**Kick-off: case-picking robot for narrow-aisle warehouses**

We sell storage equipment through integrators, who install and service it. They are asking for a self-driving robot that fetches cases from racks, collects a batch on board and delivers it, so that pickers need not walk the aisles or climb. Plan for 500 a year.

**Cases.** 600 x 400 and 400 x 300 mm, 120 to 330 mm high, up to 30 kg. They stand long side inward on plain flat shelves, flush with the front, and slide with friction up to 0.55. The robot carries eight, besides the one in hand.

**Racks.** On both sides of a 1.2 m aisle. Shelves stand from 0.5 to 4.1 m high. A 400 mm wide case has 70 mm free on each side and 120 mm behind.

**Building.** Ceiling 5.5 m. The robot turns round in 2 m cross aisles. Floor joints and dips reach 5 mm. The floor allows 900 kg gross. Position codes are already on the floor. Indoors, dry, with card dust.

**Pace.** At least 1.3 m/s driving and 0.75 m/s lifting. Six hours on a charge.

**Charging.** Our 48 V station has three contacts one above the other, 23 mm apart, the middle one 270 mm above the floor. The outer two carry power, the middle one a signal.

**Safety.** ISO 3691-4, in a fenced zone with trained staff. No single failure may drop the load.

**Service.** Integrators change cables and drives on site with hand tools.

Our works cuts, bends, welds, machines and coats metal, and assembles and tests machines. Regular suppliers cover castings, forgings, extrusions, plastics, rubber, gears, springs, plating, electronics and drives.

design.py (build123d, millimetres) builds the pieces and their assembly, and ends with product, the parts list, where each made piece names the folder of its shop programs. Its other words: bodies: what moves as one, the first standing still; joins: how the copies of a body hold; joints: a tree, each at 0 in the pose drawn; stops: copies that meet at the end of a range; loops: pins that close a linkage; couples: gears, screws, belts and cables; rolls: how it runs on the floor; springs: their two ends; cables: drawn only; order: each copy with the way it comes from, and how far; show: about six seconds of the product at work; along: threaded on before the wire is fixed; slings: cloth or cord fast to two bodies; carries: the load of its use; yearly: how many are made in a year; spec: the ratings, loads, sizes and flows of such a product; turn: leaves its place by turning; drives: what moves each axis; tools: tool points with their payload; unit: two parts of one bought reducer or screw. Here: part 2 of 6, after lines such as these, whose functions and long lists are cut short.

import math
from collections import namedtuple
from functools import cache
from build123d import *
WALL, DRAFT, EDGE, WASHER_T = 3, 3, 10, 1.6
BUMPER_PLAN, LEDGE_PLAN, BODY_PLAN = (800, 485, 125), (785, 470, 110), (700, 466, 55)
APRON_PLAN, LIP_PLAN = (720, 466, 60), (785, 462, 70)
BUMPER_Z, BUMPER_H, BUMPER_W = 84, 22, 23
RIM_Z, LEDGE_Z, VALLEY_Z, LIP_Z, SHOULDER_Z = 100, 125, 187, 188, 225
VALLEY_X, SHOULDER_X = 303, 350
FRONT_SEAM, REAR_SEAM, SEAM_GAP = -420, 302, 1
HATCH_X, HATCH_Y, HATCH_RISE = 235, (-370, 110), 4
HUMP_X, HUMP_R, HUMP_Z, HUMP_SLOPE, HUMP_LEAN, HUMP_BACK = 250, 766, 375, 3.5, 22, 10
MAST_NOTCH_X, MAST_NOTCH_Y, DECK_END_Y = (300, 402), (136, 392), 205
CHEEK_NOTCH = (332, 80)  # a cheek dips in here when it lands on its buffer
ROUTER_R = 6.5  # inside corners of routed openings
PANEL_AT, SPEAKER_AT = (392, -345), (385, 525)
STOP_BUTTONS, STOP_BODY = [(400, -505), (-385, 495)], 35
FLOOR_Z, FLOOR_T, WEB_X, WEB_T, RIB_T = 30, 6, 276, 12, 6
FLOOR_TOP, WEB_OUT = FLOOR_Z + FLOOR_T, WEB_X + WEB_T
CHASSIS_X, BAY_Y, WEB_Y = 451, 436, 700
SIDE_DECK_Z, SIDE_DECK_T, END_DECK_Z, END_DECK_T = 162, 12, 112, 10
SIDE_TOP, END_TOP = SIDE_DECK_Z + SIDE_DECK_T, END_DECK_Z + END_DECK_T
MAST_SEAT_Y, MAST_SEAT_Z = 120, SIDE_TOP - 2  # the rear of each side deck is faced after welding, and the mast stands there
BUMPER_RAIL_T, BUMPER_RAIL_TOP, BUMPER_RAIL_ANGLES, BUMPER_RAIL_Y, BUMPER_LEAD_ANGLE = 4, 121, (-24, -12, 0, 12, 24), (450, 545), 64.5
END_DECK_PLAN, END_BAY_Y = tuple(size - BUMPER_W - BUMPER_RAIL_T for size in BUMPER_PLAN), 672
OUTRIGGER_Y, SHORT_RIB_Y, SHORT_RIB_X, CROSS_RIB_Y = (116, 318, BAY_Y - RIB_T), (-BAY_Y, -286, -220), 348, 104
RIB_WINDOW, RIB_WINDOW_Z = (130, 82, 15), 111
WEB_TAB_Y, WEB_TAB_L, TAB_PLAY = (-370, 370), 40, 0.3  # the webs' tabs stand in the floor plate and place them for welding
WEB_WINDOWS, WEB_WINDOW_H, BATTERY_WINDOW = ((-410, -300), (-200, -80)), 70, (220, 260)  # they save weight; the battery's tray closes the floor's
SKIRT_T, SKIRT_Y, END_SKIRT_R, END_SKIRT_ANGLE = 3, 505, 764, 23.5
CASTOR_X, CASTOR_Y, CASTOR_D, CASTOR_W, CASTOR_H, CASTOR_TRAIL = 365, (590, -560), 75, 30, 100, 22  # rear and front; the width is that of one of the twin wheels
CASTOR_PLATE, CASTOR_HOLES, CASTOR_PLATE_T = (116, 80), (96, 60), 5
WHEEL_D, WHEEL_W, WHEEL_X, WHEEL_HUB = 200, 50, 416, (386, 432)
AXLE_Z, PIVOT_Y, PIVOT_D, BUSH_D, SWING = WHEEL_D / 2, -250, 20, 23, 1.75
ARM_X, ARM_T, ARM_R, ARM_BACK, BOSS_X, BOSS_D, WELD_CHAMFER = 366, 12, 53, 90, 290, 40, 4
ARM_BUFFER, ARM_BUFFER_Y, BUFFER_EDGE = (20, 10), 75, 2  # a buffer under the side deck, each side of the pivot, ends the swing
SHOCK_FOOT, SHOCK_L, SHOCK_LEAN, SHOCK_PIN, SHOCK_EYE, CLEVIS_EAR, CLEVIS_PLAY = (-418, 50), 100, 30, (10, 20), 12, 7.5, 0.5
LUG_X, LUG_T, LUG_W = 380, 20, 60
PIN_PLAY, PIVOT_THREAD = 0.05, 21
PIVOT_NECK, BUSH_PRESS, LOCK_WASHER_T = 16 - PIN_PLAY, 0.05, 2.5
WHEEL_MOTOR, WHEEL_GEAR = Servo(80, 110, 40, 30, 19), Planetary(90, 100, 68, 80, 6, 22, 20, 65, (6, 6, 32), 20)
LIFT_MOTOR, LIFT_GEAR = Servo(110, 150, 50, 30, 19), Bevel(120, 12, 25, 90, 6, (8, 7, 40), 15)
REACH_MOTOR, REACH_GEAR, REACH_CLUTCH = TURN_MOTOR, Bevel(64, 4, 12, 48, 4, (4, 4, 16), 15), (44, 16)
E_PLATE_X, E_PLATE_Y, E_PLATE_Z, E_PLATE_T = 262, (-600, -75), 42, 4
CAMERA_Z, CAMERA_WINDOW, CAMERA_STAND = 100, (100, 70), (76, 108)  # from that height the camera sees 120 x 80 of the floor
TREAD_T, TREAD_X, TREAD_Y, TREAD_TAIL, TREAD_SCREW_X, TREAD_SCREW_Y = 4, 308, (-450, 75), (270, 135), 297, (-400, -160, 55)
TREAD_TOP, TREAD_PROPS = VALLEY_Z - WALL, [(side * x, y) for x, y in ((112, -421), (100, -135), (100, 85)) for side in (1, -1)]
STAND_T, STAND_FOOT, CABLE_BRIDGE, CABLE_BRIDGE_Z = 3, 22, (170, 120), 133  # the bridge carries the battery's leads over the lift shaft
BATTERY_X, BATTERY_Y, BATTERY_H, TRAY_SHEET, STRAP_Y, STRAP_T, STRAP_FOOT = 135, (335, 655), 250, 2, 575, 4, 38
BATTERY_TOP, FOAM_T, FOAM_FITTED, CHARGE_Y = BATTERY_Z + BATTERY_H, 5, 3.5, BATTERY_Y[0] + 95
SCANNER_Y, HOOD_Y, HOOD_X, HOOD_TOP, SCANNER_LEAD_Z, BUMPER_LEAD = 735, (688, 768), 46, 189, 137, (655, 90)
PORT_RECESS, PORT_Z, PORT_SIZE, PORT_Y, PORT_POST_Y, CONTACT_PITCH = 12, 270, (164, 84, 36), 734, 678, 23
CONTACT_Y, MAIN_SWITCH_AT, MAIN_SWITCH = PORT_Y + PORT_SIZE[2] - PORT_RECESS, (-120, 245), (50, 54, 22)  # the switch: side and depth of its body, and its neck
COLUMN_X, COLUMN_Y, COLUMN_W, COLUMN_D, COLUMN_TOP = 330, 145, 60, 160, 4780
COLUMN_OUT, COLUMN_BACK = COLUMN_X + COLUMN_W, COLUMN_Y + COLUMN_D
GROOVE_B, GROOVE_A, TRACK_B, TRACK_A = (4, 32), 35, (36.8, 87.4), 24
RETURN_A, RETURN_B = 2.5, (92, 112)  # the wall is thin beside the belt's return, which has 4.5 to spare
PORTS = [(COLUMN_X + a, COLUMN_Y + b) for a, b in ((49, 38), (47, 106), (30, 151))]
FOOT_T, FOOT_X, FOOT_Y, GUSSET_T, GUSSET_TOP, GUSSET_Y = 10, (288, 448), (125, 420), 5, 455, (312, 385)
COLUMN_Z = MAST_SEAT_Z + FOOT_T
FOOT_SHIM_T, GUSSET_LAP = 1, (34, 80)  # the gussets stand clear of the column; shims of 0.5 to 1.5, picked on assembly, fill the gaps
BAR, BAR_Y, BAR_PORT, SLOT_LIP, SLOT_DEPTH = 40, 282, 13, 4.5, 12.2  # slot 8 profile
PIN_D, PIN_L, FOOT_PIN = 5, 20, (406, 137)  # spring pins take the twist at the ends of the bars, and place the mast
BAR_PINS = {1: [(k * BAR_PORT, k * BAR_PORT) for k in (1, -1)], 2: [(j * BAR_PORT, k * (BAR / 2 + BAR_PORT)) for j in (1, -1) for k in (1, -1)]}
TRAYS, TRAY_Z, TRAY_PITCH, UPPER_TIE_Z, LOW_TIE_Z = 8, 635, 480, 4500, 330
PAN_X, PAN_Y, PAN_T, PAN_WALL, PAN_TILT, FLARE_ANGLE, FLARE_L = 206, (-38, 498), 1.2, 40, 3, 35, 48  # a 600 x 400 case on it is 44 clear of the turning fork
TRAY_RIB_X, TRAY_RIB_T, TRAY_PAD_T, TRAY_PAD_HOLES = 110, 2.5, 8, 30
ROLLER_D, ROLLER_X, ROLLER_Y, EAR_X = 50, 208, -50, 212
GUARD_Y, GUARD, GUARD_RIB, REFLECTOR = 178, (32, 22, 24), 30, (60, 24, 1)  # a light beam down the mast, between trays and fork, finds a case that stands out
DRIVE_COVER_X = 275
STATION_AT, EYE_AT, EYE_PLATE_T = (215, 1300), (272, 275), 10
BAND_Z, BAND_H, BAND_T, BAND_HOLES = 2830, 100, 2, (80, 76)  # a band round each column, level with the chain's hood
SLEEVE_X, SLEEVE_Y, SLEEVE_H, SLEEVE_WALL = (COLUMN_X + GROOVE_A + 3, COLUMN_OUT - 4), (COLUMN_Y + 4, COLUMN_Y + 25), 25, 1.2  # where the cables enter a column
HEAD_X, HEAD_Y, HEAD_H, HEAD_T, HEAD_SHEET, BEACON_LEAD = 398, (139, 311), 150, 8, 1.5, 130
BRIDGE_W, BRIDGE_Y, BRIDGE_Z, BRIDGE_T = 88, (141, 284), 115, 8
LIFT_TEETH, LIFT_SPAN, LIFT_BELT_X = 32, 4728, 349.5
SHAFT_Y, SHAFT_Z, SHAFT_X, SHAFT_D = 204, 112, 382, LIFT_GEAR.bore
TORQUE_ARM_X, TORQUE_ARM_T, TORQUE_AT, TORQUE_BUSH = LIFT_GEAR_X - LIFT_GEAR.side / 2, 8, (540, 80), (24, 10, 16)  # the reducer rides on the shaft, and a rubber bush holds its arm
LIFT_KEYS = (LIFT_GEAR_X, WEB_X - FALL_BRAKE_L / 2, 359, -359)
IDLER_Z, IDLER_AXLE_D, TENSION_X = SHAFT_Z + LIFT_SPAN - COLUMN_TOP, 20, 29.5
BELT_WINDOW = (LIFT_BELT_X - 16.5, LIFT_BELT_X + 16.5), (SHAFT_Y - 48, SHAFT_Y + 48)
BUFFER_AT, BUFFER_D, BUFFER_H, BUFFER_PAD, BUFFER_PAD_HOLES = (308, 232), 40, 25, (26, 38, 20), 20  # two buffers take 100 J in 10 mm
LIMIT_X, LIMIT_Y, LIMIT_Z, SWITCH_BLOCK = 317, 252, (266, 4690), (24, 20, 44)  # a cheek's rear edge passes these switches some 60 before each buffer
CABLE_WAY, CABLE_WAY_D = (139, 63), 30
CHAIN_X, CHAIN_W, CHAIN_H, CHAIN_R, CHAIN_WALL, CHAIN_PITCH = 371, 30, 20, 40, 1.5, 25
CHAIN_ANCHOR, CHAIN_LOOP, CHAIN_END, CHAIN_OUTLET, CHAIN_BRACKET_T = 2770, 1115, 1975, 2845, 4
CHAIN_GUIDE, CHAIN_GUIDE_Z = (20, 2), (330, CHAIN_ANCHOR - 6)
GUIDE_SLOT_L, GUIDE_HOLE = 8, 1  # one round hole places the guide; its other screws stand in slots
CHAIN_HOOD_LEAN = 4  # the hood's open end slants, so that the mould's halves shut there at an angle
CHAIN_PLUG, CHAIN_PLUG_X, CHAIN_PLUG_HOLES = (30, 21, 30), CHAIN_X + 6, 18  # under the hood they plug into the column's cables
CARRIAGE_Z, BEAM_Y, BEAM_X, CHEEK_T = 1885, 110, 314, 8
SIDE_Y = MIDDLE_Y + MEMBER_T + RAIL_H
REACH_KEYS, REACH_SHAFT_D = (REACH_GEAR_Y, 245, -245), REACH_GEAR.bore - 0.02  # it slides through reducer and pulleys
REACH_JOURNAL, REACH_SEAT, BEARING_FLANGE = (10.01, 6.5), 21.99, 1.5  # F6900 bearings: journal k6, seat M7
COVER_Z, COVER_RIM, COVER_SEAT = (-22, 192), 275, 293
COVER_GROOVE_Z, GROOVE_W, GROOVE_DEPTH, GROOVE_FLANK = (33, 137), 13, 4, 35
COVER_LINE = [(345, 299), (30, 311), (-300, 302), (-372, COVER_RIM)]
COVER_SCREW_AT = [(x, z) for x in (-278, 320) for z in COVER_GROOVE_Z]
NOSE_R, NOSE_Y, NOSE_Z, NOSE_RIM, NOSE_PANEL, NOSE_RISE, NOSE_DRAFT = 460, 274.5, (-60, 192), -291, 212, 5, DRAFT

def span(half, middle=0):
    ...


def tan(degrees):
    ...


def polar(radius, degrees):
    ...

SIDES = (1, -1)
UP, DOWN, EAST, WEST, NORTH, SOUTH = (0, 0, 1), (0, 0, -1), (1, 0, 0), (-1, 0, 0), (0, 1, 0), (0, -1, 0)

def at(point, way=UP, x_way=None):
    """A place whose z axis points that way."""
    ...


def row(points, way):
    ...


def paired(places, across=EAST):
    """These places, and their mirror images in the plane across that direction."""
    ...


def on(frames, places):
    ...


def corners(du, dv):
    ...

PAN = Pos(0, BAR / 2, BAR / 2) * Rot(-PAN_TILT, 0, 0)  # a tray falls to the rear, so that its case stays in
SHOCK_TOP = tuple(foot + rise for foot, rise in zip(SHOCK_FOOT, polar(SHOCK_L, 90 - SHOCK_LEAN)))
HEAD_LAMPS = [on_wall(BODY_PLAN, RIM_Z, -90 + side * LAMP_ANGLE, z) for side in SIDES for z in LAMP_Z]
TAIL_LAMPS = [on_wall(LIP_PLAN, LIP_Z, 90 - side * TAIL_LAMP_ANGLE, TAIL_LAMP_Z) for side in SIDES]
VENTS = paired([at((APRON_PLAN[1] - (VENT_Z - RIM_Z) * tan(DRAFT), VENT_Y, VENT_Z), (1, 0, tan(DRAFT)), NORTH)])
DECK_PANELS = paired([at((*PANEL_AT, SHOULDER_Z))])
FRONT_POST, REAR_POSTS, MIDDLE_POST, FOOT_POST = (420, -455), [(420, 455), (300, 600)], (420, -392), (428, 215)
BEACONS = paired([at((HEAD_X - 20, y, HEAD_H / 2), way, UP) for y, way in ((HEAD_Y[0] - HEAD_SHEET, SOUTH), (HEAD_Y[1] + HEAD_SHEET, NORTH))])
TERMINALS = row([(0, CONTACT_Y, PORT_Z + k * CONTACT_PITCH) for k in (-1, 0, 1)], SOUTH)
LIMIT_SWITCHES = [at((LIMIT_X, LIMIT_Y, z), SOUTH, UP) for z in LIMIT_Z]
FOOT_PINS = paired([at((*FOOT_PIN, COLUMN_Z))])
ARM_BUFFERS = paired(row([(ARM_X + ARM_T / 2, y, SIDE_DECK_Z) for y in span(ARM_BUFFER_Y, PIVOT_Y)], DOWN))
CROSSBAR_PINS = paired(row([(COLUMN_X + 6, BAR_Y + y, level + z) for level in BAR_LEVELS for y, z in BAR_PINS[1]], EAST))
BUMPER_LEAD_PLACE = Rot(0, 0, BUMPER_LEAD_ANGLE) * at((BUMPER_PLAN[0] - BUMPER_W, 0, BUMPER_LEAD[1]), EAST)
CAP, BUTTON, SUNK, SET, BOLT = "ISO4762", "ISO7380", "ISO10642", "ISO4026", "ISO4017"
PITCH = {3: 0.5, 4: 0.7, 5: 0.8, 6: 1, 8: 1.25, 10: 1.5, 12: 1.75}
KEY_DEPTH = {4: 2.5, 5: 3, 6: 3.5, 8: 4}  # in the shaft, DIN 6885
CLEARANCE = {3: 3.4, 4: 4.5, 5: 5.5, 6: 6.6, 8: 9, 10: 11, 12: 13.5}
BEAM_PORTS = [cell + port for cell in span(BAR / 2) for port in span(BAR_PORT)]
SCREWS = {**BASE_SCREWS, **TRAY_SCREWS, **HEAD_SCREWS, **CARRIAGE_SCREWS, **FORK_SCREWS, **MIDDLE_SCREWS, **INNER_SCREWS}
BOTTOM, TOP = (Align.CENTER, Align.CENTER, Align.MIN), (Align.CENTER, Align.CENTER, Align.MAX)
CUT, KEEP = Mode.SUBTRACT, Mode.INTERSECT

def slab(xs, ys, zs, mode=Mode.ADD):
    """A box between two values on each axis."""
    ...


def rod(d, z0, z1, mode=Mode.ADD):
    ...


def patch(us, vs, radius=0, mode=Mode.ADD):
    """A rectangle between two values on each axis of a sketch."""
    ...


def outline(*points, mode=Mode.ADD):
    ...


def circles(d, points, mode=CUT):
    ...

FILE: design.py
def front_plane(y):
    """For a sketch in x and z, extruded toward -y."""
    return Plane.XZ.offset(-y)


def drill(places, d, depth, start=0):
    with Locations(*places):
        rod(d, -start, -depth, CUT)


def clear(*names):
    """Clearance holes for these screws."""
    for screws in (SCREWS[name] for name in names):
        drill(screws.places, CLEARANCE[screws.d], screws.length)
        if screws.head == SUNK:
            with Locations(*screws.places):
                Cone(screws.d / 4, 1.12 * screws.d, 0.87 * screws.d, align=TOP, mode=CUT)


def tap(*names, beyond=5):
    """Threads right through, for these screws."""
    for screws in (SCREWS[name] for name in names):
        drill(screws.places, screws.d, screws.length + beyond)


def blind_thread(places, d, depth):
    """A blind thread, with the drilled hole and the drill's point under it."""
    core, bottom = d - PITCH[d], depth + 3 * PITCH[d]
    with Locations(*places):
        rod(d, 0, -depth, CUT)
        rod(core, 0, -bottom, CUT)
        with Locations((0, 0, -bottom)):
            Cone(0, core / 2, 0.3 * core, align=TOP, mode=CUT)


def tap_blind(*names):
    for screws in (SCREWS[name] for name in names):
        blind_thread(screws.places, screws.d, screws.length + 2 * PITCH[screws.d])


def bent(plane, points, thickness, radius):
    """The section of bent sheet whose middle follows these points, with that inside radius."""
    with BuildLine() as middle:
        FilletPolyline(*points, radius=radius + thickness / 2)
    path, sides = Wire(middle.edges()).order_edges(), []
    for side in (thickness / 2, -thickness / 2):
        rows = [[edge @ u + (edge % u).cross(Vector(0, 0, side)) for u in (0, 0.5, 1)] for edge in path]
        sides.append([Edge.make_line(a, c) if edge.geom_type == GeomType.LINE else Edge.make_three_point_arc(a, b, c) for edge, (a, b, c) in zip(path, rows)])
    ends = [Edge.make_line(sides[0][k] @ u, sides[1][k] @ u) for k, u in ((0, 0), (-1, 1))]
    return plane * Face(Wire(sides[0] + sides[1] + ends))


def fold(plane, points, thickness, radius, width):
    """Bent sheet from a plane, along its normal."""
    extrude(bent(plane, points, thickness, radius), amount=width, dir=plane.z_dir)


def hexagon(across, z0, z1, mode=Mode.ADD):
    with BuildSketch(Plane.XY.offset(z0)) as section:
        RegularPolygon(across / 2, 6, major_radius=False)
    extrude(section.sketch, amount=z1 - z0, dir=(0, 0, 1), mode=mode)


# ---------------------------------------------------------------- base covers: vacuum-formed ABS
def plan_sketch(plan, z, inset=0):
    radius, half, corner = (size - inset for size in plan)
    with BuildSketch(Plane.XY.offset(z)) as sketch:
        Circle(radius)
        Rectangle(2 * half, 3 * radius, mode=KEEP)
        fillet(sketch.vertices(), corner)
    return sketch.sketch


def drafted(plan, z0, z1, inset, angle=DRAFT, edge=0):
    """A plan raised from z0 to z1, its sides leaning in and its top edge rounded."""
    with BuildPart() as body:
        extrude(plan_sketch(plan, z0, inset), amount=z1 - z0)
        draft([face for face in body.faces() if abs(face.normal_at().Z) < 0.5], Plane.XY.offset(z0), angle)
        if edge:
            fillet(body.edges().group_by(Axis.Z)[-1], edge)
    return body.part


@cache
def deck_form(inset=0):
    """The body ahead of the tail: two shoulders with the sunken deck between them. With an inset, the room inside."""
    lean = math.atan2(SHOULDER_Z - VALLEY_Z, SHOULDER_X - VALLEY_X)
    shift, far = inset * math.tan(lean / 2), LEDGE_PLAN[1] + 20
    half = [(VALLEY_X + shift, VALLEY_Z - inset), (SHOULDER_X + shift, SHOULDER_Z - inset), (far, SHOULDER_Z - inset), (far, 0)]
    with BuildPart() as body:
        with BuildSketch(Plane.XZ) as section:
            outline(*half, *[(-x, z) for x, z in half[::-1]])
            fillet(section.vertices().group_by(Axis.Y)[1], 25 + inset)
            fillet([v for v in section.vertices().group_by(Axis.Y)[-1] if abs(v.X) < far - 1], 25 - inset)
        extrude(amount=BUMPER_PLAN[0], both=True)
        add(drafted(BODY_PLAN, RIM_Z, SHOULDER_Z + 20, inset), mode=KEEP)
        sides = [face for face in body.faces() if 0 < face.normal_at().Z < 0.1]
        fillet([edge for face in sides for edge in face.edges() if edge.bounding_box().min.Z > LEDGE_Z], EDGE - inset)
    return body.part


def ledge_form(inset, wall_plan):
    """The low ledge that carries a bumper, and its slope up to the wall behind it."""
    with BuildPart() as ledge:
        add(drafted(LEDGE_PLAN, RIM_Z, LEDGE_Z - inset, inset, edge=8 - inset))
        add(drafted((wall_plan[0] + 20, wall_plan[1] - 4, wall_plan[2] + 30), LEDGE_Z - 6 - inset, LEDGE_Z + 24 - inset, inset / 2, 42))
    return ledge.part


@cache
def front_form(inset=0):
    with BuildPart() as body:
        add(deck_form(inset))
        add(ledge_form(inset, BODY_PLAN))
    return body.part


@cache
def middle_form(inset=0):
    with BuildPart() as hatch:
        with BuildSketch(Plane.XY.offset(VALLEY_Z - 2 - inset)):
            shift = inset * tan(11)
            patch(span(HATCH_X - shift), (HATCH_Y[0] + shift, HATCH_Y[1] - shift), 40 - shift)
        extrude(amount=HATCH_RISE + 2, taper=68)
    with BuildPart() as body:
        add(deck_form(inset))
        add(hatch.part)
        rim = [e for e in body.edges() if abs(e.center().X) < HATCH_X + 1 and HATCH_Y[0] - 1 < e.center().Y < HATCH_Y[1] + 1 and e.bounding_box().size.Z < 0.01 and e.center().Z > LEDGE_Z]
        fillet([e for e in rim if e.center().Z > VALLEY_Z - inset + 1], 12 - inset)
    return body.part


@cache
def apron_form(inset=0):
    with BuildPart() as body:
        add(drafted(APRON_PLAN, RIM_Z, LIP_Z + 15 - inset, inset, edge=EDGE - inset))
        add(ledge_form(inset, APRON_PLAN))
    return body.part


@cache
def rear_form(inset=0):
    """The tail's lip, and the hump over the battery."""
    rise, front = HUMP_Z - SHOULDER_Z + 20, REAR_SEAM - 80
    with BuildPart() as hump:
        with BuildSketch(Plane.XZ):
            foot = HUMP_X - inset / math.cos(math.radians(HUMP_LEAN))
            half = [(foot + 20 * tan(HUMP_LEAN), SHOULDER_Z - 20), (foot - rise * tan(HUMP_LEAN), SHOULDER_Z + rise)]
            outline(*half, *[(-x, z) for x, z in half[::-1]])
        extrude(amount=-BUMPER_PLAN[0])
        with Locations((0, 0, SHOULDER_Z - 20)):
            Cone(HUMP_R - inset + 20 * tan(HUMP_BACK), HUMP_R - inset - rise * tan(HUMP_BACK), rise + 20, align=BOTTOM, mode=KEEP)
        split(bisect_by=Plane((0, REAR_SEAM, HUMP_Z - inset), z_dir=(0, tan(HUMP_SLOPE), 1)), keep=Keep.BOTTOM)
        split(bisect_by=Plane((0, front + inset, SHOULDER_Z), z_dir=(0, -1, 0.3)), keep=Keep.BOTTOM)
        fillet([edge for edge in hump.edges() if edge.center().Z > SHOULDER_Z], 18 - inset)
    with BuildPart() as body:
        add(drafted(LIP_PLAN, LIP_Z, SHOULDER_Z - inset, inset, edge=EDGE - inset))
        add(hump.part)
        foot_edges = [e for e in body.edges() if abs(e.bounding_box().min.Z - SHOULDER_Z + inset) < 0.01 and e.bounding_box().size.Z < 0.01]
        fillet([e for e in foot_edges if abs(e.center().X) < HUMP_X + 5 and front - 5 < e.center().Y and math.hypot(e.center().X, e.center().Y) < HUMP_R + 1], 6 + inset)
    return body.part


def shell(form, ys, top=HUMP_Z + 10):
    """The wall of a form between two seams."""
    add(form())
    add(form(WALL), mode=CUT)
    slab(span(BUMPER_PLAN[1]), ys, (0, top), KEEP)


def routed(sketch):
    """An opening cut from above."""
    extrude(sketch, amount=HUMP_Z, dir=(0, 0, 1), mode=CUT)


def scanner_opening(end):
    with BuildSketch() as opening:
        patch(span(HOOD_X + 3), (end * (HOOD_Y[0] - 3), end * (HOOD_Y[1] + 3)), ROUTER_R)
    return opening.sketch


def mast_opening(between):
    """Notches for the columns and their feet; in the middle cover, the deck between them ends too."""
    with BuildSketch() as opening:
        for side in SIDES:
            patch([side * x for x in MAST_NOTCH_X], MAST_NOTCH_Y)
        if between:
            patch(span(MAST_NOTCH_X[0]), (DECK_END_Y, MAST_NOTCH_Y[1]))
            for side in SIDES:
                patch((side * MAST_NOTCH_X[0], side * CHEEK_NOTCH[0]), (CHEEK_NOTCH[1], MAST_NOTCH_Y[1]))
        fillet(opening.vertices(), ROUTER_R)
    return opening.sketch


def port_opening():
    with BuildSketch(front_plane(BUMPER_PLAN[0])) as opening:
        patch(span(PORT_SIZE[0] / 2 + 2), span(PORT_SIZE[1] / 2 + 2, PORT_Z), ROUTER_R)
        circles(MAIN_SWITCH[2] + 3, [MAIN_SWITCH_AT], Mode.ADD)
    return opening.sketch


@cache
def make_front_cover():
    with BuildPart() as cover:
        shell(front_form, (-BUMPER_PLAN[0], FRONT_SEAM - SEAM_GAP))
        routed(scanner_opening(-1))
        clear("Front cover screw", "Front ledge screw")
        drill([at((*STOP_BUTTONS[0], SHOULDER_Z))], 22.5, 10)  # 22 mm panel hole, IEC 60947-5-1
        drill(HEAD_LAMPS, 7, 8, -2)
    return cover.part


@cache
def make_middle_cover():
    with BuildPart() as cover:
        shell(middle_form, (FRONT_SEAM, REAR_SEAM))
        routed(mast_opening(True))
        clear("Middle cover screw", "Flank screw")
        drill(DECK_PANELS, 16.5, 10)
    return cover.part


@cache
def make_tail_apron():  # a piece of its own under the lip, as a formed sheet has no undercut
    with BuildPart() as apron:
        shell(apron_form, (REAR_SEAM + SEAM_GAP, BUMPER_PLAN[0]), LIP_Z - 0.5)
        routed(scanner_opening(1))
        clear("Apron screw")
        drill([vent * Pos(u, 0, 0) for vent in VENTS for u in (-36, -12, 12, 36)], 18, 6, -2)
    return apron.part


@cache
def make_rear_cover():
    with BuildPart() as cover:
        shell(rear_form, (REAR_SEAM + SEAM_GAP, BUMPER_PLAN[0]))
        routed(mast_opening(False))
        extrude(port_opening(), amount=BUMPER_PLAN[0] - PORT_Y + 10, mode=CUT)
        clear("Rear cover screw")
        drill([at((*STOP_BUTTONS[1], SHOULDER_Z)), at((*SPEAKER_AT, SHOULDER_Z))], 22.5, 10)
        drill(TAIL_LAMPS, 7, 8, -2)
    return cover.part


# ---------------------------------------------------------------- fork covers: vacuum-formed ABS
def side_cover_plan(inset):
    front, crown, knee, back = COVER_LINE
    with BuildSketch(Plane.XY.offset(COVER_Z[0] - 10)) as plan:
        with BuildLine():
            ThreePointArc(front, crown, knee)
            sunk = (back[0] + (back[0] - knee[0]) / 2, back[1] + (back[1] - knee[1]) / 2)
            Polyline(knee, sunk, (sunk[0], SIDE_Y - 30), (front[0] + (front[1] - SIDE_Y + 30) * tan(DRAFT), SIDE_Y - 30), front)
        make_face()
        fillet(plan.vertices().sort_by_distance((*knee, 0))[0], 120)
        fillet(plan.vertices().sort_by_distance((*front, 0))[0], EDGE)
        if inset:
            offset(amount=-inset, kind=Kind.INTERSECTION)
    return plan.sketch


def cover_grooves(inset):
    """Two shallow grooves that follow the crown; the screws sit in them."""
    crown = Edge.make_three_point_arc(*COVER_LINE[:3])
    floor, half = crown.arc_center.Y + crown.radius - GROOVE_DEPTH - inset, GROOVE_W / 2 + inset * tan(GROOVE_FLANK / 2)
    with BuildPart() as grooves:
        with BuildSketch(Plane.YZ.offset(crown.arc_center.X)):
            for z in COVER_GROOVE_Z:
                outline(*[(floor, v) for v in span(half, z)], *[(floor + 20, v) for v in span(half + 20 / tan(GROOVE_FLANK), z)[::-1]])
        revolve(axis=Axis(crown.arc_center, UP), revolution_arc=12)
    return grooves.part.rotate(Axis(crown.arc_center, UP), -6)


@cache
def side_cover_form(inset=0):
    with BuildPart() as body:
        extrude(side_cover_plan(inset), amount=COVER_Z[1] - COVER_Z[0] + 20, dir=(0, 0, 1))
        with BuildSketch(Plane.YZ):
            outline(*[(COVER_RIM + u, COVER_Z[0] + inset + u * tan(DRAFT)) for u in span(60)], *[(COVER_RIM + u, COVER_Z[1] - inset - u * tan(DRAFT)) for u in span(60)[::-1]])
        extrude(amount=NOSE_R, both=True, mode=KEEP)
        rims = [edge for face in body.faces() if abs(face.normal_at().Z) > 0.9 for edge in face.edges()]
        fillet([e for e in rims if e.center().Y > SIDE_Y - 10 and e.center().X > COVER_LINE[3][0] - 10], 8 - inset)
        add(cover_grooves(inset), mode=CUT)
        with Locations(*[at((x, COVER_SEAT + WALL - inset, z), NORTH) for x, z in COVER_SCREW_AT]):  # flat seats for the screws
            Cone(5 + inset * 0.4, 25 + inset * 0.4, 20, align=BOTTOM, mode=CUT)
    return body.part


@cache
def make_near_side_cover():
    with BuildPart() as cover:
        add(side_cover_form())
        add(side_cover_form(WALL), mode=CUT)
        slab(span(NOSE_R), (COVER_RIM, NOSE_R), span(NOSE_R), KEEP)
        clear("Side cover screw")
    return cover.part


@cache
def make_far_side_cover():
    with BuildPart() as cover:
        add(mirror(make_near_side_cover(), about=Plane.XZ, mode=Mode.PRIVATE))
    return cover.part


@cache
def nose_form(inset=0):
    def drum(radius, half, edge):
        with BuildPart() as body:
            with Locations((0, 0, sum(NOSE_Z) / 2)):
                Cylinder(radius - inset, 2 * (NOSE_Z[1] - NOSE_Z[0]))
            with BuildSketch(Plane.YZ.offset(NOSE_RIM + 20)):
                grow = 20 * tan(NOSE_DRAFT) - inset
                patch(span(half + grow), (NOSE_Z[0] - grow + edge, NOSE_Z[1] + grow - edge))
            extrude(amount=-NOSE_R / 2, taper=NOSE_DRAFT, mode=KEEP)
            fillet([e for e in body.edges() if e.center().X < NOSE_RIM + 10], EDGE - inset)
        return body.part

    with BuildPart() as nose:
        add(drum(NOSE_R, NOSE_Y, 0))
        add(drum(NOSE_R + NOSE_RISE, NOSE_PANEL + 10, 1))  # the raised middle panel
    return nose.part


@cache
def make_nose_cover():
    with BuildPart() as cover:
        add(nose_form())
        add(nose_form(WALL), mode=CUT)
        slab((-2 * NOSE_R, NOSE_RIM), span(NOSE_R), span(NOSE_R), KEEP)
        clear("Nose screw")
    return cover.part


@cache
def make_floor_plate():
    with BuildPart() as plate:
        with BuildSketch(Plane.XY.offset(FLOOR_Z)):
            patch(span(WEB_OUT + 6), span(BUMPER_PLAN[0]))
            Circle(END_SKIRT_R, mode=KEEP)
            patch(span(CHASSIS_X), span(BAY_Y))
            for side in SIDES:  # wheel wells
                patch((side * WHEEL_HUB[0], side * (CHASSIS_X + 20)), span(88), 8, CUT)
                for y in WEB_TAB_Y:
                    patch(span((WEB_T + TAB_PLAY) / 2, side * (WEB_X + WEB_T / 2)), span((WEB_TAB_L + TAB_PLAY) / 2, y), mode=CUT)
            RectangleRounded(*CAMERA_WINDOW, 10, mode=CUT)
            patch(span(BATTERY_WINDOW[0] / 2), span(BATTERY_WINDOW[1] / 2, sum(BATTERY_Y) / 2), 20, CUT)
        extrude(amount=FLOOR_T)
        tap("Electrical plate screw", "Floor device screw", "Stand screw", "Battery strap screw")
        drill(row([(*point, FLOOR_TOP) for point in TREAD_PROPS], UP), 6, FLOOR_T)
    return plate.part


@cache
def make_web():
    with BuildPart() as web:
        with BuildSketch(Plane.YZ.offset(WEB_X)):
            patch(span(WEB_Y), (FLOOR_TOP, END_DECK_Z))
            patch(span(BAY_Y), (FLOOR_TOP, SIDE_DECK_Z))
            for y in WEB_TAB_Y:
                patch(span(WEB_TAB_L / 2, y), (FLOOR_Z + 1, FLOOR_TOP))
            with Locations((0, AXLE_Z)):  # the wheel's reducer rises and falls here
                SlotOverall(WHEEL_GEAR.d + 18, WHEEL_GEAR.d + 6, rotation=90, mode=CUT)
            for ys in WEB_WINDOWS:
                patch(ys, span(WEB_WINDOW_H / 2, AXLE_Z), 20, CUT)
            circles(40, [(SHAFT_Y, SHAFT_Z)])
            circles(16, [(PIVOT_Y, AXLE_Z)])
            circles(8, [TORQUE_AT])
            circles(CABLE_WAY_D, [CABLE_WAY])  # cable ways
            circles(14, [(y, BUMPER_LEAD[1]) for y in span(BUMPER_LEAD[0])])
        extrude(amount=WEB_T)
        tap("Fall brake screw", "Flange bearing screw")
    return web.part

@cache
def make_outrigger():
    with BuildPart() as rib:
        with BuildSketch(front_plane(RIB_T)):
            patch((WEB_OUT, CHASSIS_X), (FLOOR_TOP, SIDE_DECK_Z))
            circles(24, [((WEB_OUT + CHASSIS_X) / 2, END_TOP + 18)])  # cable way
        extrude(amount=RIB_T)
    return rib.part


@cache
def make_short_rib():
    """It stiffens the side deck over a pivot, and ends short of the swing arm."""
    with BuildPart() as rib:
        slab((WEB_OUT, SHORT_RIB_X), (0, RIB_T), (FLOOR_TOP, SIDE_DECK_Z))
    return rib.part


@cache
def make_cross_rib():
    with BuildPart() as rib:
        with BuildSketch(front_plane(CROSS_RIB_Y + RIB_T)):
            patch(span(WEB_X), (FLOOR_TOP, SIDE_DECK_Z))
            with Locations(*[(x, RIB_WINDOW_Z) for x in (-170, 0, 170)]):  # cable ways
                RectangleRounded(*RIB_WINDOW, mode=CUT)
        extrude(amount=RIB_T)
    return rib.part


@cache
def make_side_deck():
    """The deck at +x."""
    with BuildPart() as deck:
        with BuildSketch(Plane.XY.offset(SIDE_DECK_Z)):
            patch((WEB_X, CHASSIS_X), span(BAY_Y))
            patch((WHEEL_HUB[0], CHASSIS_X + 20), span(92), 8, CUT)
            patch((WEB_OUT + 18, COLUMN_OUT), (COLUMN_Y + 5, SHAFT_Y + 58), 6, CUT)  # the lift belt and the column's cables
            circles(16.5, PORTS[2:])
        extrude(amount=SIDE_DECK_T)
        slab((WEB_X, CHASSIS_X), (MAST_SEAT_Y, BAY_Y), (MAST_SEAT_Z, SIDE_TOP), CUT)
        clear("Lug screw")
        tap("Foot screw", "Deck plate screw")
        drill(FOOT_PINS, PIN_D, PIN_L)
        drill([at((*MIDDLE_POST, SIDE_TOP)), *ARM_BUFFERS], 6, SIDE_DECK_T)
        tap_blind("Skirt screw")
    return deck.part


@cache
def make_right_side_deck():
    with BuildPart() as deck:
        add(mirror(make_side_deck(), about=Plane.YZ, mode=Mode.PRIVATE))
    return deck.part


@cache
def end_deck_outline():
    with BuildSketch(Plane.XY.offset(END_DECK_Z)) as blank:
        add(plan_sketch(END_DECK_PLAN, 0))
        patch(span(BUMPER_PLAN[1]), (BAY_Y, BUMPER_PLAN[0]), mode=KEEP)
        half = [(WEB_X - 6, 0), (WEB_X - 6, END_BAY_Y - 62), (WEB_X - 68, END_BAY_Y)]
        outline(*half, *[(-x, y) for x, y in half[::-1]], mode=CUT)
    return blank.sketch


@cache
def make_end_deck():
    with BuildPart() as deck:
        extrude(end_deck_outline(), amount=END_DECK_T, dir=(0, 0, 1))
        tap("Rear castor screw", "Scanner screw", "Apron screw")
        drill(paired(row([(*point, END_TOP) for point in REAR_POSTS], UP)), 6, END_DECK_T)
        tap_blind("Bumper rail screw")
    return deck.part


@cache
def make_front_deck():
    """It is drawn at the rear, and turned round."""
    with BuildPart() as deck:
        extrude(end_deck_outline(), amount=END_DECK_T, dir=(0, 0, 1))
        drill(on(Rot(0, 0, 180), SCREWS["Castor screw"].places), 8, 30)
        tap("Scanner screw", "Apron screw")
        drill(paired([at((FRONT_POST[0], -FRONT_POST[1], END_TOP))]), 6, END_DECK_T)
        tap_blind("Bumper rail screw")
    return deck.part


@cache
def make_castor_spacer():
    with BuildPart() as spacer:
        with BuildSketch(Plane.XY.offset(CASTOR_H)):
            RectangleRounded(*CASTOR_PLATE, 8)
            circles(CLEARANCE[8], corners(*CASTOR_HOLES))
        extrude(amount=END_DECK_Z - CASTOR_H)
    return spacer.part


@cache
def make_bumper_rail():
    """A flat bar round a deck's edge; it backs the switch strip over its whole height."""
    with BuildPart() as rail:
        extrude(plan_sketch(END_DECK_PLAN, BUMPER_Z, -BUMPER_RAIL_T), amount=BUMPER_RAIL_TOP - BUMPER_Z)
        extrude(plan_sketch(END_DECK_PLAN, BUMPER_Z), amount=BUMPER_RAIL_TOP - BUMPER_Z, mode=CUT)
        slab(span(BUMPER_PLAN[0]), (SEAM_GAP - FRONT_SEAM, 2 * BUMPER_PLAN[0]), (0, LEDGE_Z), KEEP)
        clear("Bumper rail screw")
        drill([BUMPER_LEAD_PLACE], 7, 2 * BUMPER_RAIL_T)
    return rail.part


@cache
def make_end_skirt():
    with BuildPart() as skirt:
        with BuildSketch(Plane.XZ):
            patch((END_SKIRT_R, END_SKIRT_R + SKIRT_T), (FLOOR_Z, END_DECK_Z))
        revolve(axis=Axis.Z, revolution_arc=2 * END_SKIRT_ANGLE)
    return skirt.part


@cache
def make_side_skirt():
    with BuildPart() as skirt:
        with BuildSketch(Plane.YZ.offset(CHASSIS_X)) as blank:
            patch(span(SKIRT_Y), (FLOOR_Z, END_DECK_Z))
            patch(span(BAY_Y - 30), (FLOOR_Z, SIDE_TOP + 2))
            fillet(blank.vertices(), 3)
        extrude(amount=SKIRT_T)
        clear("Skirt screw")
        drill(SCREWS["Flank screw"].places, 4, 20)
    return skirt.part


@cache
def make_battery_tray():
    x, ys, lip = BATTERY_X + 1 + TRAY_SHEET / 2, (BATTERY_Y[0] - 2, BATTERY_Y[1] + 2), FLOOR_TOP + 30
    floor = FLOOR_TOP + TRAY_SHEET / 2
    with BuildPart() as tray:
        fold(front_plane(ys[1] - 8), [(-x, lip), (-x, floor), (x, floor), (x, lip)], TRAY_SHEET, TRAY_SHEET, ys[1] - ys[0] - 16)
        fold(Plane.YZ.offset(8 - x), [(ys[0], lip), (ys[0], floor), (ys[1], floor), (ys[1], lip)], TRAY_SHEET, TRAY_SHEET, 2 * x - 16)
    return tray.part


@cache
def make_battery_strap():
    x, foot, top = BATTERY_X + 6 + STRAP_T / 2, FLOOR_TOP + STRAP_T / 2, BATTERY_TOP + FOAM_FITTED + STRAP_T / 2
    with BuildPart() as strap:
        fold(front_plane(STRAP_Y + 25), [(-x - STRAP_FOOT, foot), (-x, foot), (-x, top), (x, top), (x, foot), (x + STRAP_FOOT, foot)], STRAP_T, STRAP_T, 50)
        clear("Battery strap screw")
    return strap.part


@cache
def make_electrical_plate():
    with BuildPart() as plate:
        with BuildSketch(Plane.XY.offset(E_PLATE_Z)):
            patch(span(E_PLATE_X), E_PLATE_Y, 8)
            circles(14, TREAD_PROPS)
        extrude(amount=E_PLATE_T)
        clear("Electrical plate screw")
        tap("Device screw")
        drill(SCREWS["Safety board screw"].places, 3, 20)
    return plate.part


@cache
def make_deck_plate():
    with BuildPart() as plate:
        with BuildSketch(Plane.XY.offset(TREAD_TOP)) as blank:
            patch(span(TREAD_X), TREAD_Y)
            patch(span(TREAD_TAIL[0]), (0, TREAD_TAIL[1]))
            fillet(blank.vertices(), 8)
        extrude(amount=-TREAD_T)
        clear("Deck plate screw")
    return plate.part


def hat(size, y, top):
    """A stand bent from sheet, with two feet on the floor plate."""
    (width, length), foot, level = size, FLOOR_TOP + STAND_T / 2, top - STAND_T / 2
    half = [(length / 2 + STAND_FOOT, foot), (length / 2, foot), (length / 2, level)]
    fold(Plane.YZ.offset(-width / 2), [(y - v, z) for v, z in half] + [(y + v, z) for v, z in half[::-1]], STAND_T, STAND_T, width)
    clear("Stand screw")


@cache
def make_camera_stand():
    with BuildPart() as stand:
        hat(CAMERA_STAND, 0, CAMERA_Z)
        with BuildSketch(Plane.XY.offset(CAMERA_Z)):
            RectangleRounded(62, 66, 6)
        extrude(amount=-STAND_T, mode=CUT)
        tap("Floor camera screw")
    return stand.part


@cache
def make_cable_bridge():
    with BuildPart() as bridge:
        hat(CABLE_BRIDGE, SHAFT_Y, CABLE_BRIDGE_Z)
        tap("Lead clamp screw")
    return bridge.part


@cache
def make_port_plate():
    with BuildPart() as plate:
        with BuildSketch(front_plane(PORT_POST_Y + RIB_T)) as blank:
            patch((MAIN_SWITCH_AT[0] - 30, 95), (END_TOP, PORT_Z + 25))
            fillet(blank.vertices().group_by(Axis.Y)[-1], 12)
            patch(span(55), (PORT_Z - 50, PORT_Z + 40), 10, CUT)  # for the charging leads
            patch(span(20), span(20, SCANNER_LEAD_Z - 2), 8, CUT)  # for the scanner's lead
        extrude(amount=RIB_T)
        drill(SCREWS["Port screw"].places, 6, 100)
        tap("Main switch screw")
    return plate.part


@cache
def make_charging_block():
    width, height, depth = PORT_SIZE
    with BuildPart() as block:
        with BuildSketch(front_plane(PORT_Y + depth)):
            patch(span(width / 2), span(height / 2, PORT_Z), 6)
        extrude(amount=depth)
        with BuildSketch(front_plane(PORT_Y + depth)):
            patch(span(64), span(height / 2 - 7, PORT_Z), 6)
        extrude(amount=PORT_RECESS, mode=CUT)
        clear("Contact screw", "Port screw")
        drill(SCREWS["Port screw"].places, 13, WASHER_T, -10)
        drill(TERMINALS, 13, 0, -depth)  # a brass post passes here, so that no plastic is clamped in the current's path
    return block.part


@cache
def make_charging_contact():
    with BuildPart() as bar:
        slab(span(59), (CONTACT_Y, CONTACT_Y + 8), span(7, PORT_Z))
        tap("Contact screw")
        drill(TERMINALS, 6, 8)
    return bar.part


@cache
def make_scanner_hood():
    back, floor, roof = HOOD_Y[0] + 1, END_TOP + 1, HOOD_TOP - 1
    with BuildPart() as hood:
        fold(Plane.YZ.offset(-HOOD_X), [(HOOD_Y[1], floor), (back, floor), (back, roof), (SCANNER_Y + 10, roof)], 2, 2, 2 * HOOD_X)
        clear("Scanner screw")
        drill([at((0, HOOD_Y[0], SCANNER_LEAD_Z), SOUTH)], 10.5, 4)
    return hood.part


# ---------------------------------------------------------------- wheel suspension
@cache
def make_swing_arm():
    top = SIDE_DECK_Z - ARM_BUFFER[1] - (ARM_BUFFER_Y + ARM_BUFFER[0] / 2 - BUFFER_EDGE) * tan(SWING)  # its back meets a buffer at each end of its swing
    bottom, (tail, eye) = AXLE_Z - ARM_R, SHOCK_TOP
    with BuildPart() as arm:
        with BuildSketch(Plane.YZ.offset(ARM_X)):
            outline((0, bottom), (0, AXLE_Z + ARM_R), (PIVOT_Y + ARM_BACK, top), (PIVOT_Y - ARM_BACK, top), (tail, eye + SHOCK_EYE - 1), (tail, eye - SHOCK_EYE + 1), (PIVOT_Y - 25, bottom + 15))
            circles(2 * SHOCK_EYE, [SHOCK_TOP], Mode.ADD)
            circles(SHOCK_PIN[0] + 0.1, [SHOCK_TOP])
            circles(2 * ARM_R, [(0, AXLE_Z)], Mode.ADD)
            circles(WHEEL_GEAR.pilot + 0.3, [(0, AXLE_Z)])
            circles(BOSS_D + 0.3, [(PIVOT_Y, AXLE_Z)])
        extrude(amount=ARM_T)
        clear("Wheel reducer screw")
    return arm.part


@cache
def make_arm_boss():
    """The weld fills the chamfer at its outer end, and is dressed flush."""
    length = ARM_X + ARM_T - BOSS_X
    with BuildPart() as boss:
        with BuildSketch(Plane.XZ):
            outline((BUSH_D / 2, 0), (BOSS_D / 2 - 1, 0), (BOSS_D / 2, 1), (BOSS_D / 2, length - WELD_CHAMFER), (BOSS_D / 2 - WELD_CHAMFER, length), (BUSH_D / 2, length))
        revolve(axis=Axis.Z)
    return boss.part


@cache
def make_shock_lug():
    """It is welded on the floor plate, and takes the foot of a shock absorber."""
    y, z = SHOCK_FOOT
    with BuildPart() as lug:
        with BuildSketch(Plane.YZ.offset(ARM_X)):
            outline((y - SHOCK_EYE - 2, FLOOR_TOP), (y + 2 * SHOCK_EYE, FLOOR_TOP), (y + SHOCK_EYE - 1, z), (y - SHOCK_EYE + 1, z))
            circles(2 * SHOCK_EYE, [SHOCK_FOOT], Mode.ADD)
            circles(SHOCK_PIN[0] + 0.1, [SHOCK_FOOT])
        extrude(amount=ARM_T)
    return lug.part


@cache
def make_pivot_pin():
    neck, length, r = WEB_T - 0.5, LUG_X + LUG_T - WEB_X - 0.5, (PIVOT_D - PIN_PLAY) / 2
    with BuildPart() as pin:
        with BuildSketch(Plane.XZ):
            outline((0, 0), (PIVOT_NECK / 2 - 0.5, 0), (PIVOT_NECK / 2, 0.5), (PIVOT_NECK / 2, neck), (r, neck), (r, length - 1), (r - 1, length), (0, length))
        revolve(axis=Axis.Z)
        blind_thread([at((0, 0, 0), DOWN)], 8, PIVOT_THREAD)
    return pin.part


@cache
def make_pivot_lug():
    with BuildPart() as lug:
        slab((LUG_X, LUG_X + LUG_T), span(LUG_W / 2, PIVOT_Y), (AXLE_Z - 24, SIDE_DECK_Z))
        drill([at((LUG_X + LUG_T, PIVOT_Y, AXLE_Z), EAST)], PIVOT_D, LUG_T)
        tap_blind("Lug screw")
    return lug.part


# ---------------------------------------------------------------- mast
@cache
def column_section():
    """An extrusion with a groove for the belt, a track for the rollers, a hollow for the belt's return and one for cables."""
    def local(a, b):
        return [COLUMN_X + v for v in a], [COLUMN_Y + v for v in b]

    with BuildSketch() as section:
        patch(*local((0, COLUMN_W), (0, COLUMN_D)), 3)
        patch(*local((-5, GROOVE_A), GROOVE_B), 1, CUT)
        patch(*local((-5, TRACK_A), TRACK_B), 1, CUT)
        patch(*local((GROOVE_A + 3, COLUMN_W - 4), (4, TRACK_B[1])), 2, CUT)
        patch(*local((TRACK_A + 4, COLUMN_W - 10), (GROOVE_B[1] + 4, TRACK_B[1])), 2, CUT)
        patch(*local((6, COLUMN_W - 6), (RETURN_B[0], COLUMN_D - 4)), 2, CUT)
        patch(*local((RETURN_A, GROOVE_A), RETURN_B), 2, CUT)
        circles(13, PORTS, Mode.ADD)
        for x, y in PORTS[:2]:
            patch((x, COLUMN_OUT - 1), span(4, y))
        circles(6.8, PORTS)
    return section.sketch


@cache
def make_left_column():
    """The column at +x, the robot's left."""
    with BuildPart() as column:
        extrude(Pos(0, 0, COLUMN_Z) * column_section(), amount=COLUMN_TOP - COLUMN_Z)
        drill(row([(*port, COLUMN_Z) for port in PORTS], DOWN) + row([(*port, COLUMN_TOP) for port in PORTS], UP), 8, 25)
        clear("Crossbar screw", "Low tie screw", "Gusset screw")
        drill(SCREWS["Crossbar screw"].places + SCREWS["Low tie screw"].places, 11, -40, -COLUMN_W)  # the screws pass the outer wall
        drill(CROSSBAR_PINS, PIN_D, PIN_L)
        tap("Station screw", "Band screw", "Chain anchor screw", "Chain plug screw", "Chain hood screw", "Chain guide screw", "Switch block screw", beyond=0)
        drill([at((COLUMN_OUT, *STATION_AT), EAST)], 9, 5)
        drill([at((COLUMN_OUT, *EYE_AT), EAST)], CLEARANCE[10], 7)
        drill([at((CHAIN_PLUG_X, COLUMN_Y, CHAIN_OUTLET), SOUTH)], 16.5, 5)
    return column.part


@cache
def make_right_column():
    with BuildPart() as column:
        add(mirror(make_left_column(), about=Plane.YZ, mode=Mode.PRIVATE))
    return column.part


@cache
def bar_section(cells):
    """A profile of one or two square cells, each with a slot of 8 in front and behind and two screw ports; some corners have a port for a pin."""
    with BuildSketch() as section:
        RectangleRounded(BAR, BAR * cells, 2)
        for z in [(k - (cells - 1) / 2) * BAR for k in range(cells)]:
            for side in SIDES:
                patch((side * (BAR / 2 - SLOT_LIP - 1), side * BAR), span(4.1, z), mode=CUT)
                patch((side * (BAR / 2 - SLOT_DEPTH), side * (BAR / 2 - SLOT_LIP)), span(8, z), 0.8, CUT)
                for end in SIDES:
                    if (side * BAR_PORT, z + end * BAR_PORT) not in BAR_PINS[cells]:
                        patch((side * 5.5, side * 17.2), (z + end * 10.8, z + end * 17.2), 1.5, CUT)
            patch(span(3.5), span(7.5, z), 2, CUT)
            circles(5, [(0, v) for v in span(BAR_PORT, z)])
        circles(PIN_D, BAR_PINS[cells])
    return section.sketch


@cache
def make_bar(cells, half, ports, tray_level=None):
    with BuildPart() as bar:
        extrude(Plane.YZ.offset(-half) * bar_section(cells), amount=2 * half)
        drill(paired(row([(half, 0, z) for z in ports], EAST)), 6, 20)
        if tray_level is not None:  # a tray's screws go through from the front, and their heads pass the slot's lips
            heads = on(Pos(0, 0, tray_level), SCREWS["Tray screw"].places)
            drill(heads, CLEARANCE[6], BAR)
            drill(heads, 11, 0, -SLOT_DEPTH)
    return bar.part


def make_crossbar():
    return make_bar(1, COLUMN_X, span(BAR_PORT), 0)


def make_low_tie():
    return make_bar(2, COLUMN_X, tuple(BEAM_PORTS[::3]), BAR / 2)


def make_carriage_beam():
    return make_bar(2, BEAM_X, tuple(BEAM_PORTS))


@cache
def make_foot_plate():
    with BuildPart() as plate:
        with BuildSketch(Plane.XY.offset(MAST_SEAT_Z)):
            patch(FOOT_X, FOOT_Y, 8)
            patch(*BELT_WINDOW, 3, CUT)
            patch((LIFT_BELT_X, SLEEVE_X[1] + 0.5), (SLEEVE_Y[0] - 0.5, SLEEVE_Y[1] + 0.5), 2.5, CUT)  # the column's cables
        extrude(amount=FOOT_T)
        clear("Column foot screw", "Foot screw")
        drill([at((*FOOT_POST, COLUMN_Z))], 6, FOOT_T)
        drill([at((*BUFFER_AT, COLUMN_Z))], 8, FOOT_T)
        drill(FOOT_PINS, PIN_D, FOOT_T)
    return plate.part


@cache
def make_foot_gusset():
    with BuildPart() as gusset:
        with BuildSketch(Plane.YZ.offset(COLUMN_OUT + FOOT_SHIM_T)):
            outline((COLUMN_BACK, COLUMN_Z), (GUSSET_Y[1], COLUMN_Z), (GUSSET_Y[0], GUSSET_TOP), (COLUMN_BACK, GUSSET_TOP))
            patch((COLUMN_BACK - GUSSET_LAP[0], COLUMN_BACK), (GUSSET_TOP - GUSSET_LAP[1], GUSSET_TOP))
        extrude(amount=GUSSET_T)
        clear("Gusset screw")
    return gusset.part


@cache
def make_foot_shim():
    with BuildPart() as shim:
        slab((COLUMN_OUT, COLUMN_OUT + FOOT_SHIM_T), (COLUMN_BACK - GUSSET_LAP[0], COLUMN_BACK - 3), (GUSSET_TOP - GUSSET_LAP[1], GUSSET_TOP))
        clear("Gusset screw")
    return shim.part


@cache
def make_foot_back():
    with BuildPart() as back:
        slab(span(COLUMN_W / 2 + FOOT_SHIM_T), (0, math.hypot(GUSSET_Y[1] - GUSSET_Y[0], GUSSET_TOP - COLUMN_Z) - 3), (0, GUSSET_T))
    return back.part


@cache
def make_eye_plate():
    """The nut of a lashing eye; it spans the column's rear hollow, and so can't turn"""
    with BuildPart() as plate:
        with BuildSketch(Plane.YZ.offset(COLUMN_OUT - 6 - EYE_PLATE_T)):
            patch((PORTS[1][1] + 7.5, COLUMN_BACK - 6.5), span(15, EYE_AT[1]), 3)
            circles(10, [EYE_AT])
        extrude(amount=EYE_PLATE_T)
    return plate.part


@cache
def make_column_band():
    x, y = COLUMN_OUT + BAND_T / 2, COLUMN_BACK + BAND_T / 2
    with BuildPart() as band:
        fold(Plane.XY.offset(BAND_Z - BAND_H / 2), [(x, COLUMN_Y), (x, y), (COLUMN_X, y)], BAND_T, BAND_T, BAND_H)
        clear("Band screw")
    return band.part


@cache
def make_switch_block():
    """It holds a limit switch of the lift"""
    width, depth, height = SWITCH_BLOCK
    with BuildPart() as block:
        slab((COLUMN_X - width, COLUMN_X), span(depth / 2, BAR_Y), span(height / 2, LIMIT_Z[0]))
        clear("Switch block screw")
        drill(LIMIT_SWITCHES[:1], 12, 60)
    return block.part


@cache
def chain_guide_section():
    (leg, t), x = CHAIN_GUIDE, CHAIN_X - CHAIN_W / 2 - 1
    with BuildSketch() as section:
        patch((x - leg, x), (COLUMN_Y - t, COLUMN_Y))
        patch((x - t, x), (COLUMN_Y - leg, COLUMN_Y))
    return section.sketch


@cache
def chain_guide_slots():
    heads = [place.position for k, place in enumerate(SCREWS["Chain guide screw"].places) if place.position.X > 0 and k != GUIDE_HOLE]
    with BuildSketch(front_plane(COLUMN_Y)) as slots:
        with Locations(*[(head.X, head.Z) for head in heads]):
            SlotOverall(GUIDE_SLOT_L, CLEARANCE[4], rotation=90)
    return slots.sketch


@cache
def make_chain_guide():
    """An angle on the column's front, which keeps the chain off the carriage."""
    with BuildPart() as guide:
        extrude(Pos(0, 0, CHAIN_GUIDE_Z[0]) * chain_guide_section(), amount=CHAIN_GUIDE_Z[1] - CHAIN_GUIDE_Z[0])
        drill([SCREWS["Chain guide screw"].places[GUIDE_HOLE]], CLEARANCE[4], CHAIN_GUIDE[1])
        extrude(chain_guide_slots(), amount=CHAIN_GUIDE[1], dir=SOUTH, mode=CUT)
    return guide.part


@cache
def make_drive_cover():
    face, top = BAR_Y - BAR / 2 - HEAD_SHEET / 2, LOW_TIE_Z - BAR / 2 + 12
    with BuildPart() as cover:
        fold(Plane.YZ.offset(-DRIVE_COVER_X), [(face, top), (face, top - 26), (DECK_END_Y - 6, VALLEY_Z + 3)], HEAD_SHEET, 2, 2 * DRIVE_COVER_X)
        clear("Drive cover screw")
    return cover.part


@cache
def chain_hood_form(inset=0):
    """With an inset, the room inside, which runs out at the bottom."""
    with BuildPart() as body:
        with BuildSketch(front_plane(COLUMN_Y)):
            patch(span(19.5 - inset, CHAIN_X), (CHAIN_ANCHOR, CHAIN_OUTLET + 26 - inset))
        extrude(amount=30 - inset, taper=1)
        fillet(body.faces().sort_by(Axis.Y)[0].edges().sort_by(Axis.Z)[-1], 20 - inset)
        fillet([edge for edge in body.edges() if abs(edge.center().X - CHAIN_X) > 10 and edge.center().Y < COLUMN_Y - 1 and edge.center().Z > CHAIN_ANCHOR + 5], 4 - inset)
        split(bisect_by=Plane((0, COLUMN_Y, CHAIN_ANCHOR + 2), z_dir=(0, tan(CHAIN_HOOD_LEAN), 1)), keep=Keep.TOP)
    return body.part


@cache
def make_chain_hood():
    with BuildPart() as hood:
        add(chain_hood_form())
        add(chain_hood_form(2), mode=CUT)
        slab(span(15, CHAIN_X), (COLUMN_Y - 2, COLUMN_Y), (CHAIN_OUTLET + 25, CHAIN_OUTLET + 60))
        clear("Chain hood screw")
    return hood.part


# ---------------------------------------------------------------- a tray: stainless sheet
@cache
def make_tray():
    x, mid, back, high = PAN_X + PAN_T / 2, PAN_T / 2, PAN_Y[1] - PAN_T / 2, 2 * PAN_WALL
    root, flare = PAN_Y[1] - 2 * PAN_T, polar(FLARE_L, FLARE_ANGLE - 90)
    with BuildPart() as tray:
        fold(front_plane(root), [(-x, high), (-x, mid), (x, mid), (x, high)], PAN_T, PAN_T, root - PAN_Y[0])
        fold(Plane.YZ.offset(PAN_T - PAN_X), [(root - 4, mid), (back, mid), (back, high)], PAN_T, PAN_T, 2 * (PAN_X - PAN_T))
        for side in SIDES:
            slab((side * (PAN_X - 4), side * (PAN_X + 4)), span(5.5, PAN_Y[1]), span(5), CUT)  # corner relief
            knee = PAN_Y[0] - 8
            fold(Plane.XY.offset(7), [(side * x, PAN_Y[0] + 4), (side * x, knee), (side * (x + flare[0]), knee + flare[1])], PAN_T, PAN_T, PAN_WALL)
        with Locations(Pos(0, 0, PAN_WALL) * Rot(PAN_TILT, 0, 0)):  # the walls' tops are level
            slab(span(2 * PAN_X), span(2 * PAN_Y[1]), (0, high), CUT)
    return tray.part


@cache
def make_tray_rib():
    t, face, root, tip = TRAY_RIB_T, BAR / 2, BAR / 2 + TRAY_PAD_T, PAN_Y[1] - 20

    def under_pan(y, down):
        point = (PAN * Pos(0, y, -down)).position
        return point.Y, point.Z

    with BuildPart() as rib:
        with BuildSketch(Plane.YZ.offset(-t / 2)):
            outline((root, -face), (face + 45, -face), under_pan(tip, 18), under_pan(tip, 2 * t + 1), under_pan(11, 2 * t + 1), (root, under_pan(11, 2 * t + 1)[1]))
        extrude(amount=t)
        fold(Plane(PAN * Location(front_plane(tip))), [(0, -3 * t - 1), (0, -t / 2), (22, -t / 2)], t, t, tip - 17)
    return rib.part


@cache
def make_tray_pad():
    """It is welded across the root of a rib, and tapped on both sides of it for the screws that come through the crossbar"""
    with BuildPart() as pad:
        with BuildSketch(front_plane(BAR / 2 + TRAY_PAD_T)):
            patch(span(TRAY_PAD_HOLES / 2 + 11), (-BAR / 2, BAR / 2 - 3), 3)
            circles(6, [(x, 0) for x in span(TRAY_PAD_HOLES / 2)])
        extrude(amount=TRAY_PAD_T)
    return pad.part


@cache
def make_roller_ear():
    with BuildPart() as ear:
        fold(Plane.XY.offset(-16), [(EAR_X + 38, -BAR / 2 - 1.5), (EAR_X + 1.5, -BAR / 2 - 1.5), (EAR_X + 1.5, ROLLER_Y - 15)], 3, 3, 32)
        chamfer(ear.edges().filter_by(Axis.X).group_by(Axis.Y)[0], 8)
        drill([at((EAR_X + 3, ROLLER_Y, 0), EAST)], 12.3, 3)
        clear("Roller ear screw")
    return ear.part


# ---------------------------------------------------------------- head
@cache
def make_head_plate():
    with BuildPart() as plate:
        with BuildSketch():
            patch(span(HEAD_X), HEAD_Y)
            for side in SIDES:
                patch([side * x for x in BELT_WINDOW[0]], BELT_WINDOW[1], 3, CUT)
                patch((side * GUARD_RIB, side * 230), (HEAD_Y[0] + 35, BAR_Y - 35), 20, CUT)
            circles(14, [(0, GUARD_Y)])  # the light beam passes here
            circles(14, [(side * (COLUMN_OUT - 11), COLUMN_Y + 15) for side in SIDES])  # the cables of lamps and limit switch
        extrude(amount=HEAD_T)
        clear("Head screw")
        tap("Case guard screw")
        drill(paired([at((*BUFFER_AT, HEAD_T))]), 8, HEAD_T)
        tap_blind("Head cover screw", "Head end screw")
    return plate.part


@cache
def make_idler_bridge():
    front, back, top = BRIDGE_Y[0] + BRIDGE_T / 2, BRIDGE_Y[1] - BRIDGE_T / 2, BRIDGE_Z + BRIDGE_T / 2
    with BuildPart() as bridge:
        fold(Plane.YZ.offset(LIFT_BELT_X - BRIDGE_W / 2), [(front, HEAD_T), (front, top), (back, top), (back, HEAD_T)], BRIDGE_T, 10, BRIDGE_W)
        clear("Tension screw")
        drill(row([(x, y, BRIDGE_Z + BRIDGE_T) for x in span(28.5, LIFT_BELT_X) for _, y in PORTS[:2]], UP), 17, BRIDGE_T)  # a key reaches the head's screws
    return bridge.part


@cache
def make_idler_axle():
    half, r = TENSION_X + 11, (IDLER_AXLE_D - PIN_PLAY) / 2
    with BuildPart() as axle:
        with BuildSketch(Plane.XZ):
            outline((0, -half), (r - 1, -half), (r, 1 - half), (r, half - 1), (r - 1, half), (0, half))
        revolve(axis=Axis.Z)
        drill(row([(r, 0, z) for z in span(TENSION_X)], EAST), 8, IDLER_AXLE_D)
    return axle.part


@cache
def make_head_cover():
    front, back, top = HEAD_Y[0] - HEAD_SHEET / 2, HEAD_Y[1] + HEAD_SHEET / 2, HEAD_H - HEAD_SHEET / 2
    with BuildPart() as cover:
        fold(Plane.YZ.offset(-HEAD_X), [(front, -4), (front, top), (back, top), (back, -4)], HEAD_SHEET, 4, 2 * HEAD_X)
        clear("Head cover screw")
        drill([lamp * Pos(BEACON_LEAD - HEAD_H / 2, 0, 0) for lamp in BEACONS], 7, 3)
    return cover.part


@cache
def make_head_end():
    with BuildPart() as end:
        with BuildSketch(Plane.YZ.offset(HEAD_X)) as blank:
            patch((HEAD_Y[0] - HEAD_SHEET, HEAD_Y[1] + HEAD_SHEET), (-4, HEAD_H))
            fillet(blank.vertices().group_by(Axis.Y)[-1], 4 + HEAD_SHEET)
        extrude(amount=2)
        clear("Head end screw")
    return end.part


@cache
def make_number_plate():
    with BuildPart() as plate:
        with BuildSketch():
            RectangleRounded(250, 134, 6)
        extrude(amount=3)
    return plate.part


# ---------------------------------------------------------------- shafts
def key_outline(size):
    SlotOverall(size[2], size[0])


@cache
def make_keyed_shaft(d, half, key, seats, journal=None):
    """A ground shaft along x with keyways to DIN 6885 in its top. A journal is (diameter, length), at each end"""
    with BuildPart() as shaft:
        Cylinder(d / 2, 2 * half, rotation=(0, 90, 0))
        if journal:
            Cylinder(journal[0] / 2, 2 * (half + journal[1]), rotation=(0, 90, 0))
        chamfer(shaft.edges().group_by(Axis.X)[0] + shaft.edges().group_by(Axis.X)[-1], 0.4)
        with BuildSketch(Plane.XY.offset(round(d) / 2 - KEY_DEPTH[key[0]])):
            with Locations(*[(x, 0) for x in seats]):
                key_outline(key)
        extrude(amount=d, mode=CUT)
    return shaft.part


def make_lift_shaft():
    return make_keyed_shaft(SHAFT_D, SHAFT_X, LIFT_GEAR.key, LIFT_KEYS)


def make_reach_shaft():
    return make_keyed_shaft(REACH_SHAFT_D, SIDE_Y - BEARING_FLANGE, REACH_GEAR.key, REACH_KEYS, REACH_JOURNAL)


@cache
def make_torque_arm():
    half, eye = LIFT_GEAR.side / 2, TORQUE_BUSH[0] / 2 + 10
    with BuildPart() as arm:
        with BuildSketch(Plane.YZ.offset(TORQUE_ARM_X)):
            patch(span(half, SHAFT_Y), span(half, SHAFT_Z), 8)
            outline(*[(SHAFT_Y + half, z) for z in span(28, SHAFT_Z - 24)], *[(TORQUE_AT[0], z) for z in span(eye, TORQUE_AT[1])[::-1]])
            circles(2 * eye, [TORQUE_AT], Mode.ADD)
            circles(2 * SHAFT_D, [(SHAFT_Y, SHAFT_Z)])
            circles(TORQUE_BUSH[0], [TORQUE_AT])
        extrude(amount=-TORQUE_ARM_T)
        clear("Lift gearbox screw")
    return arm.part
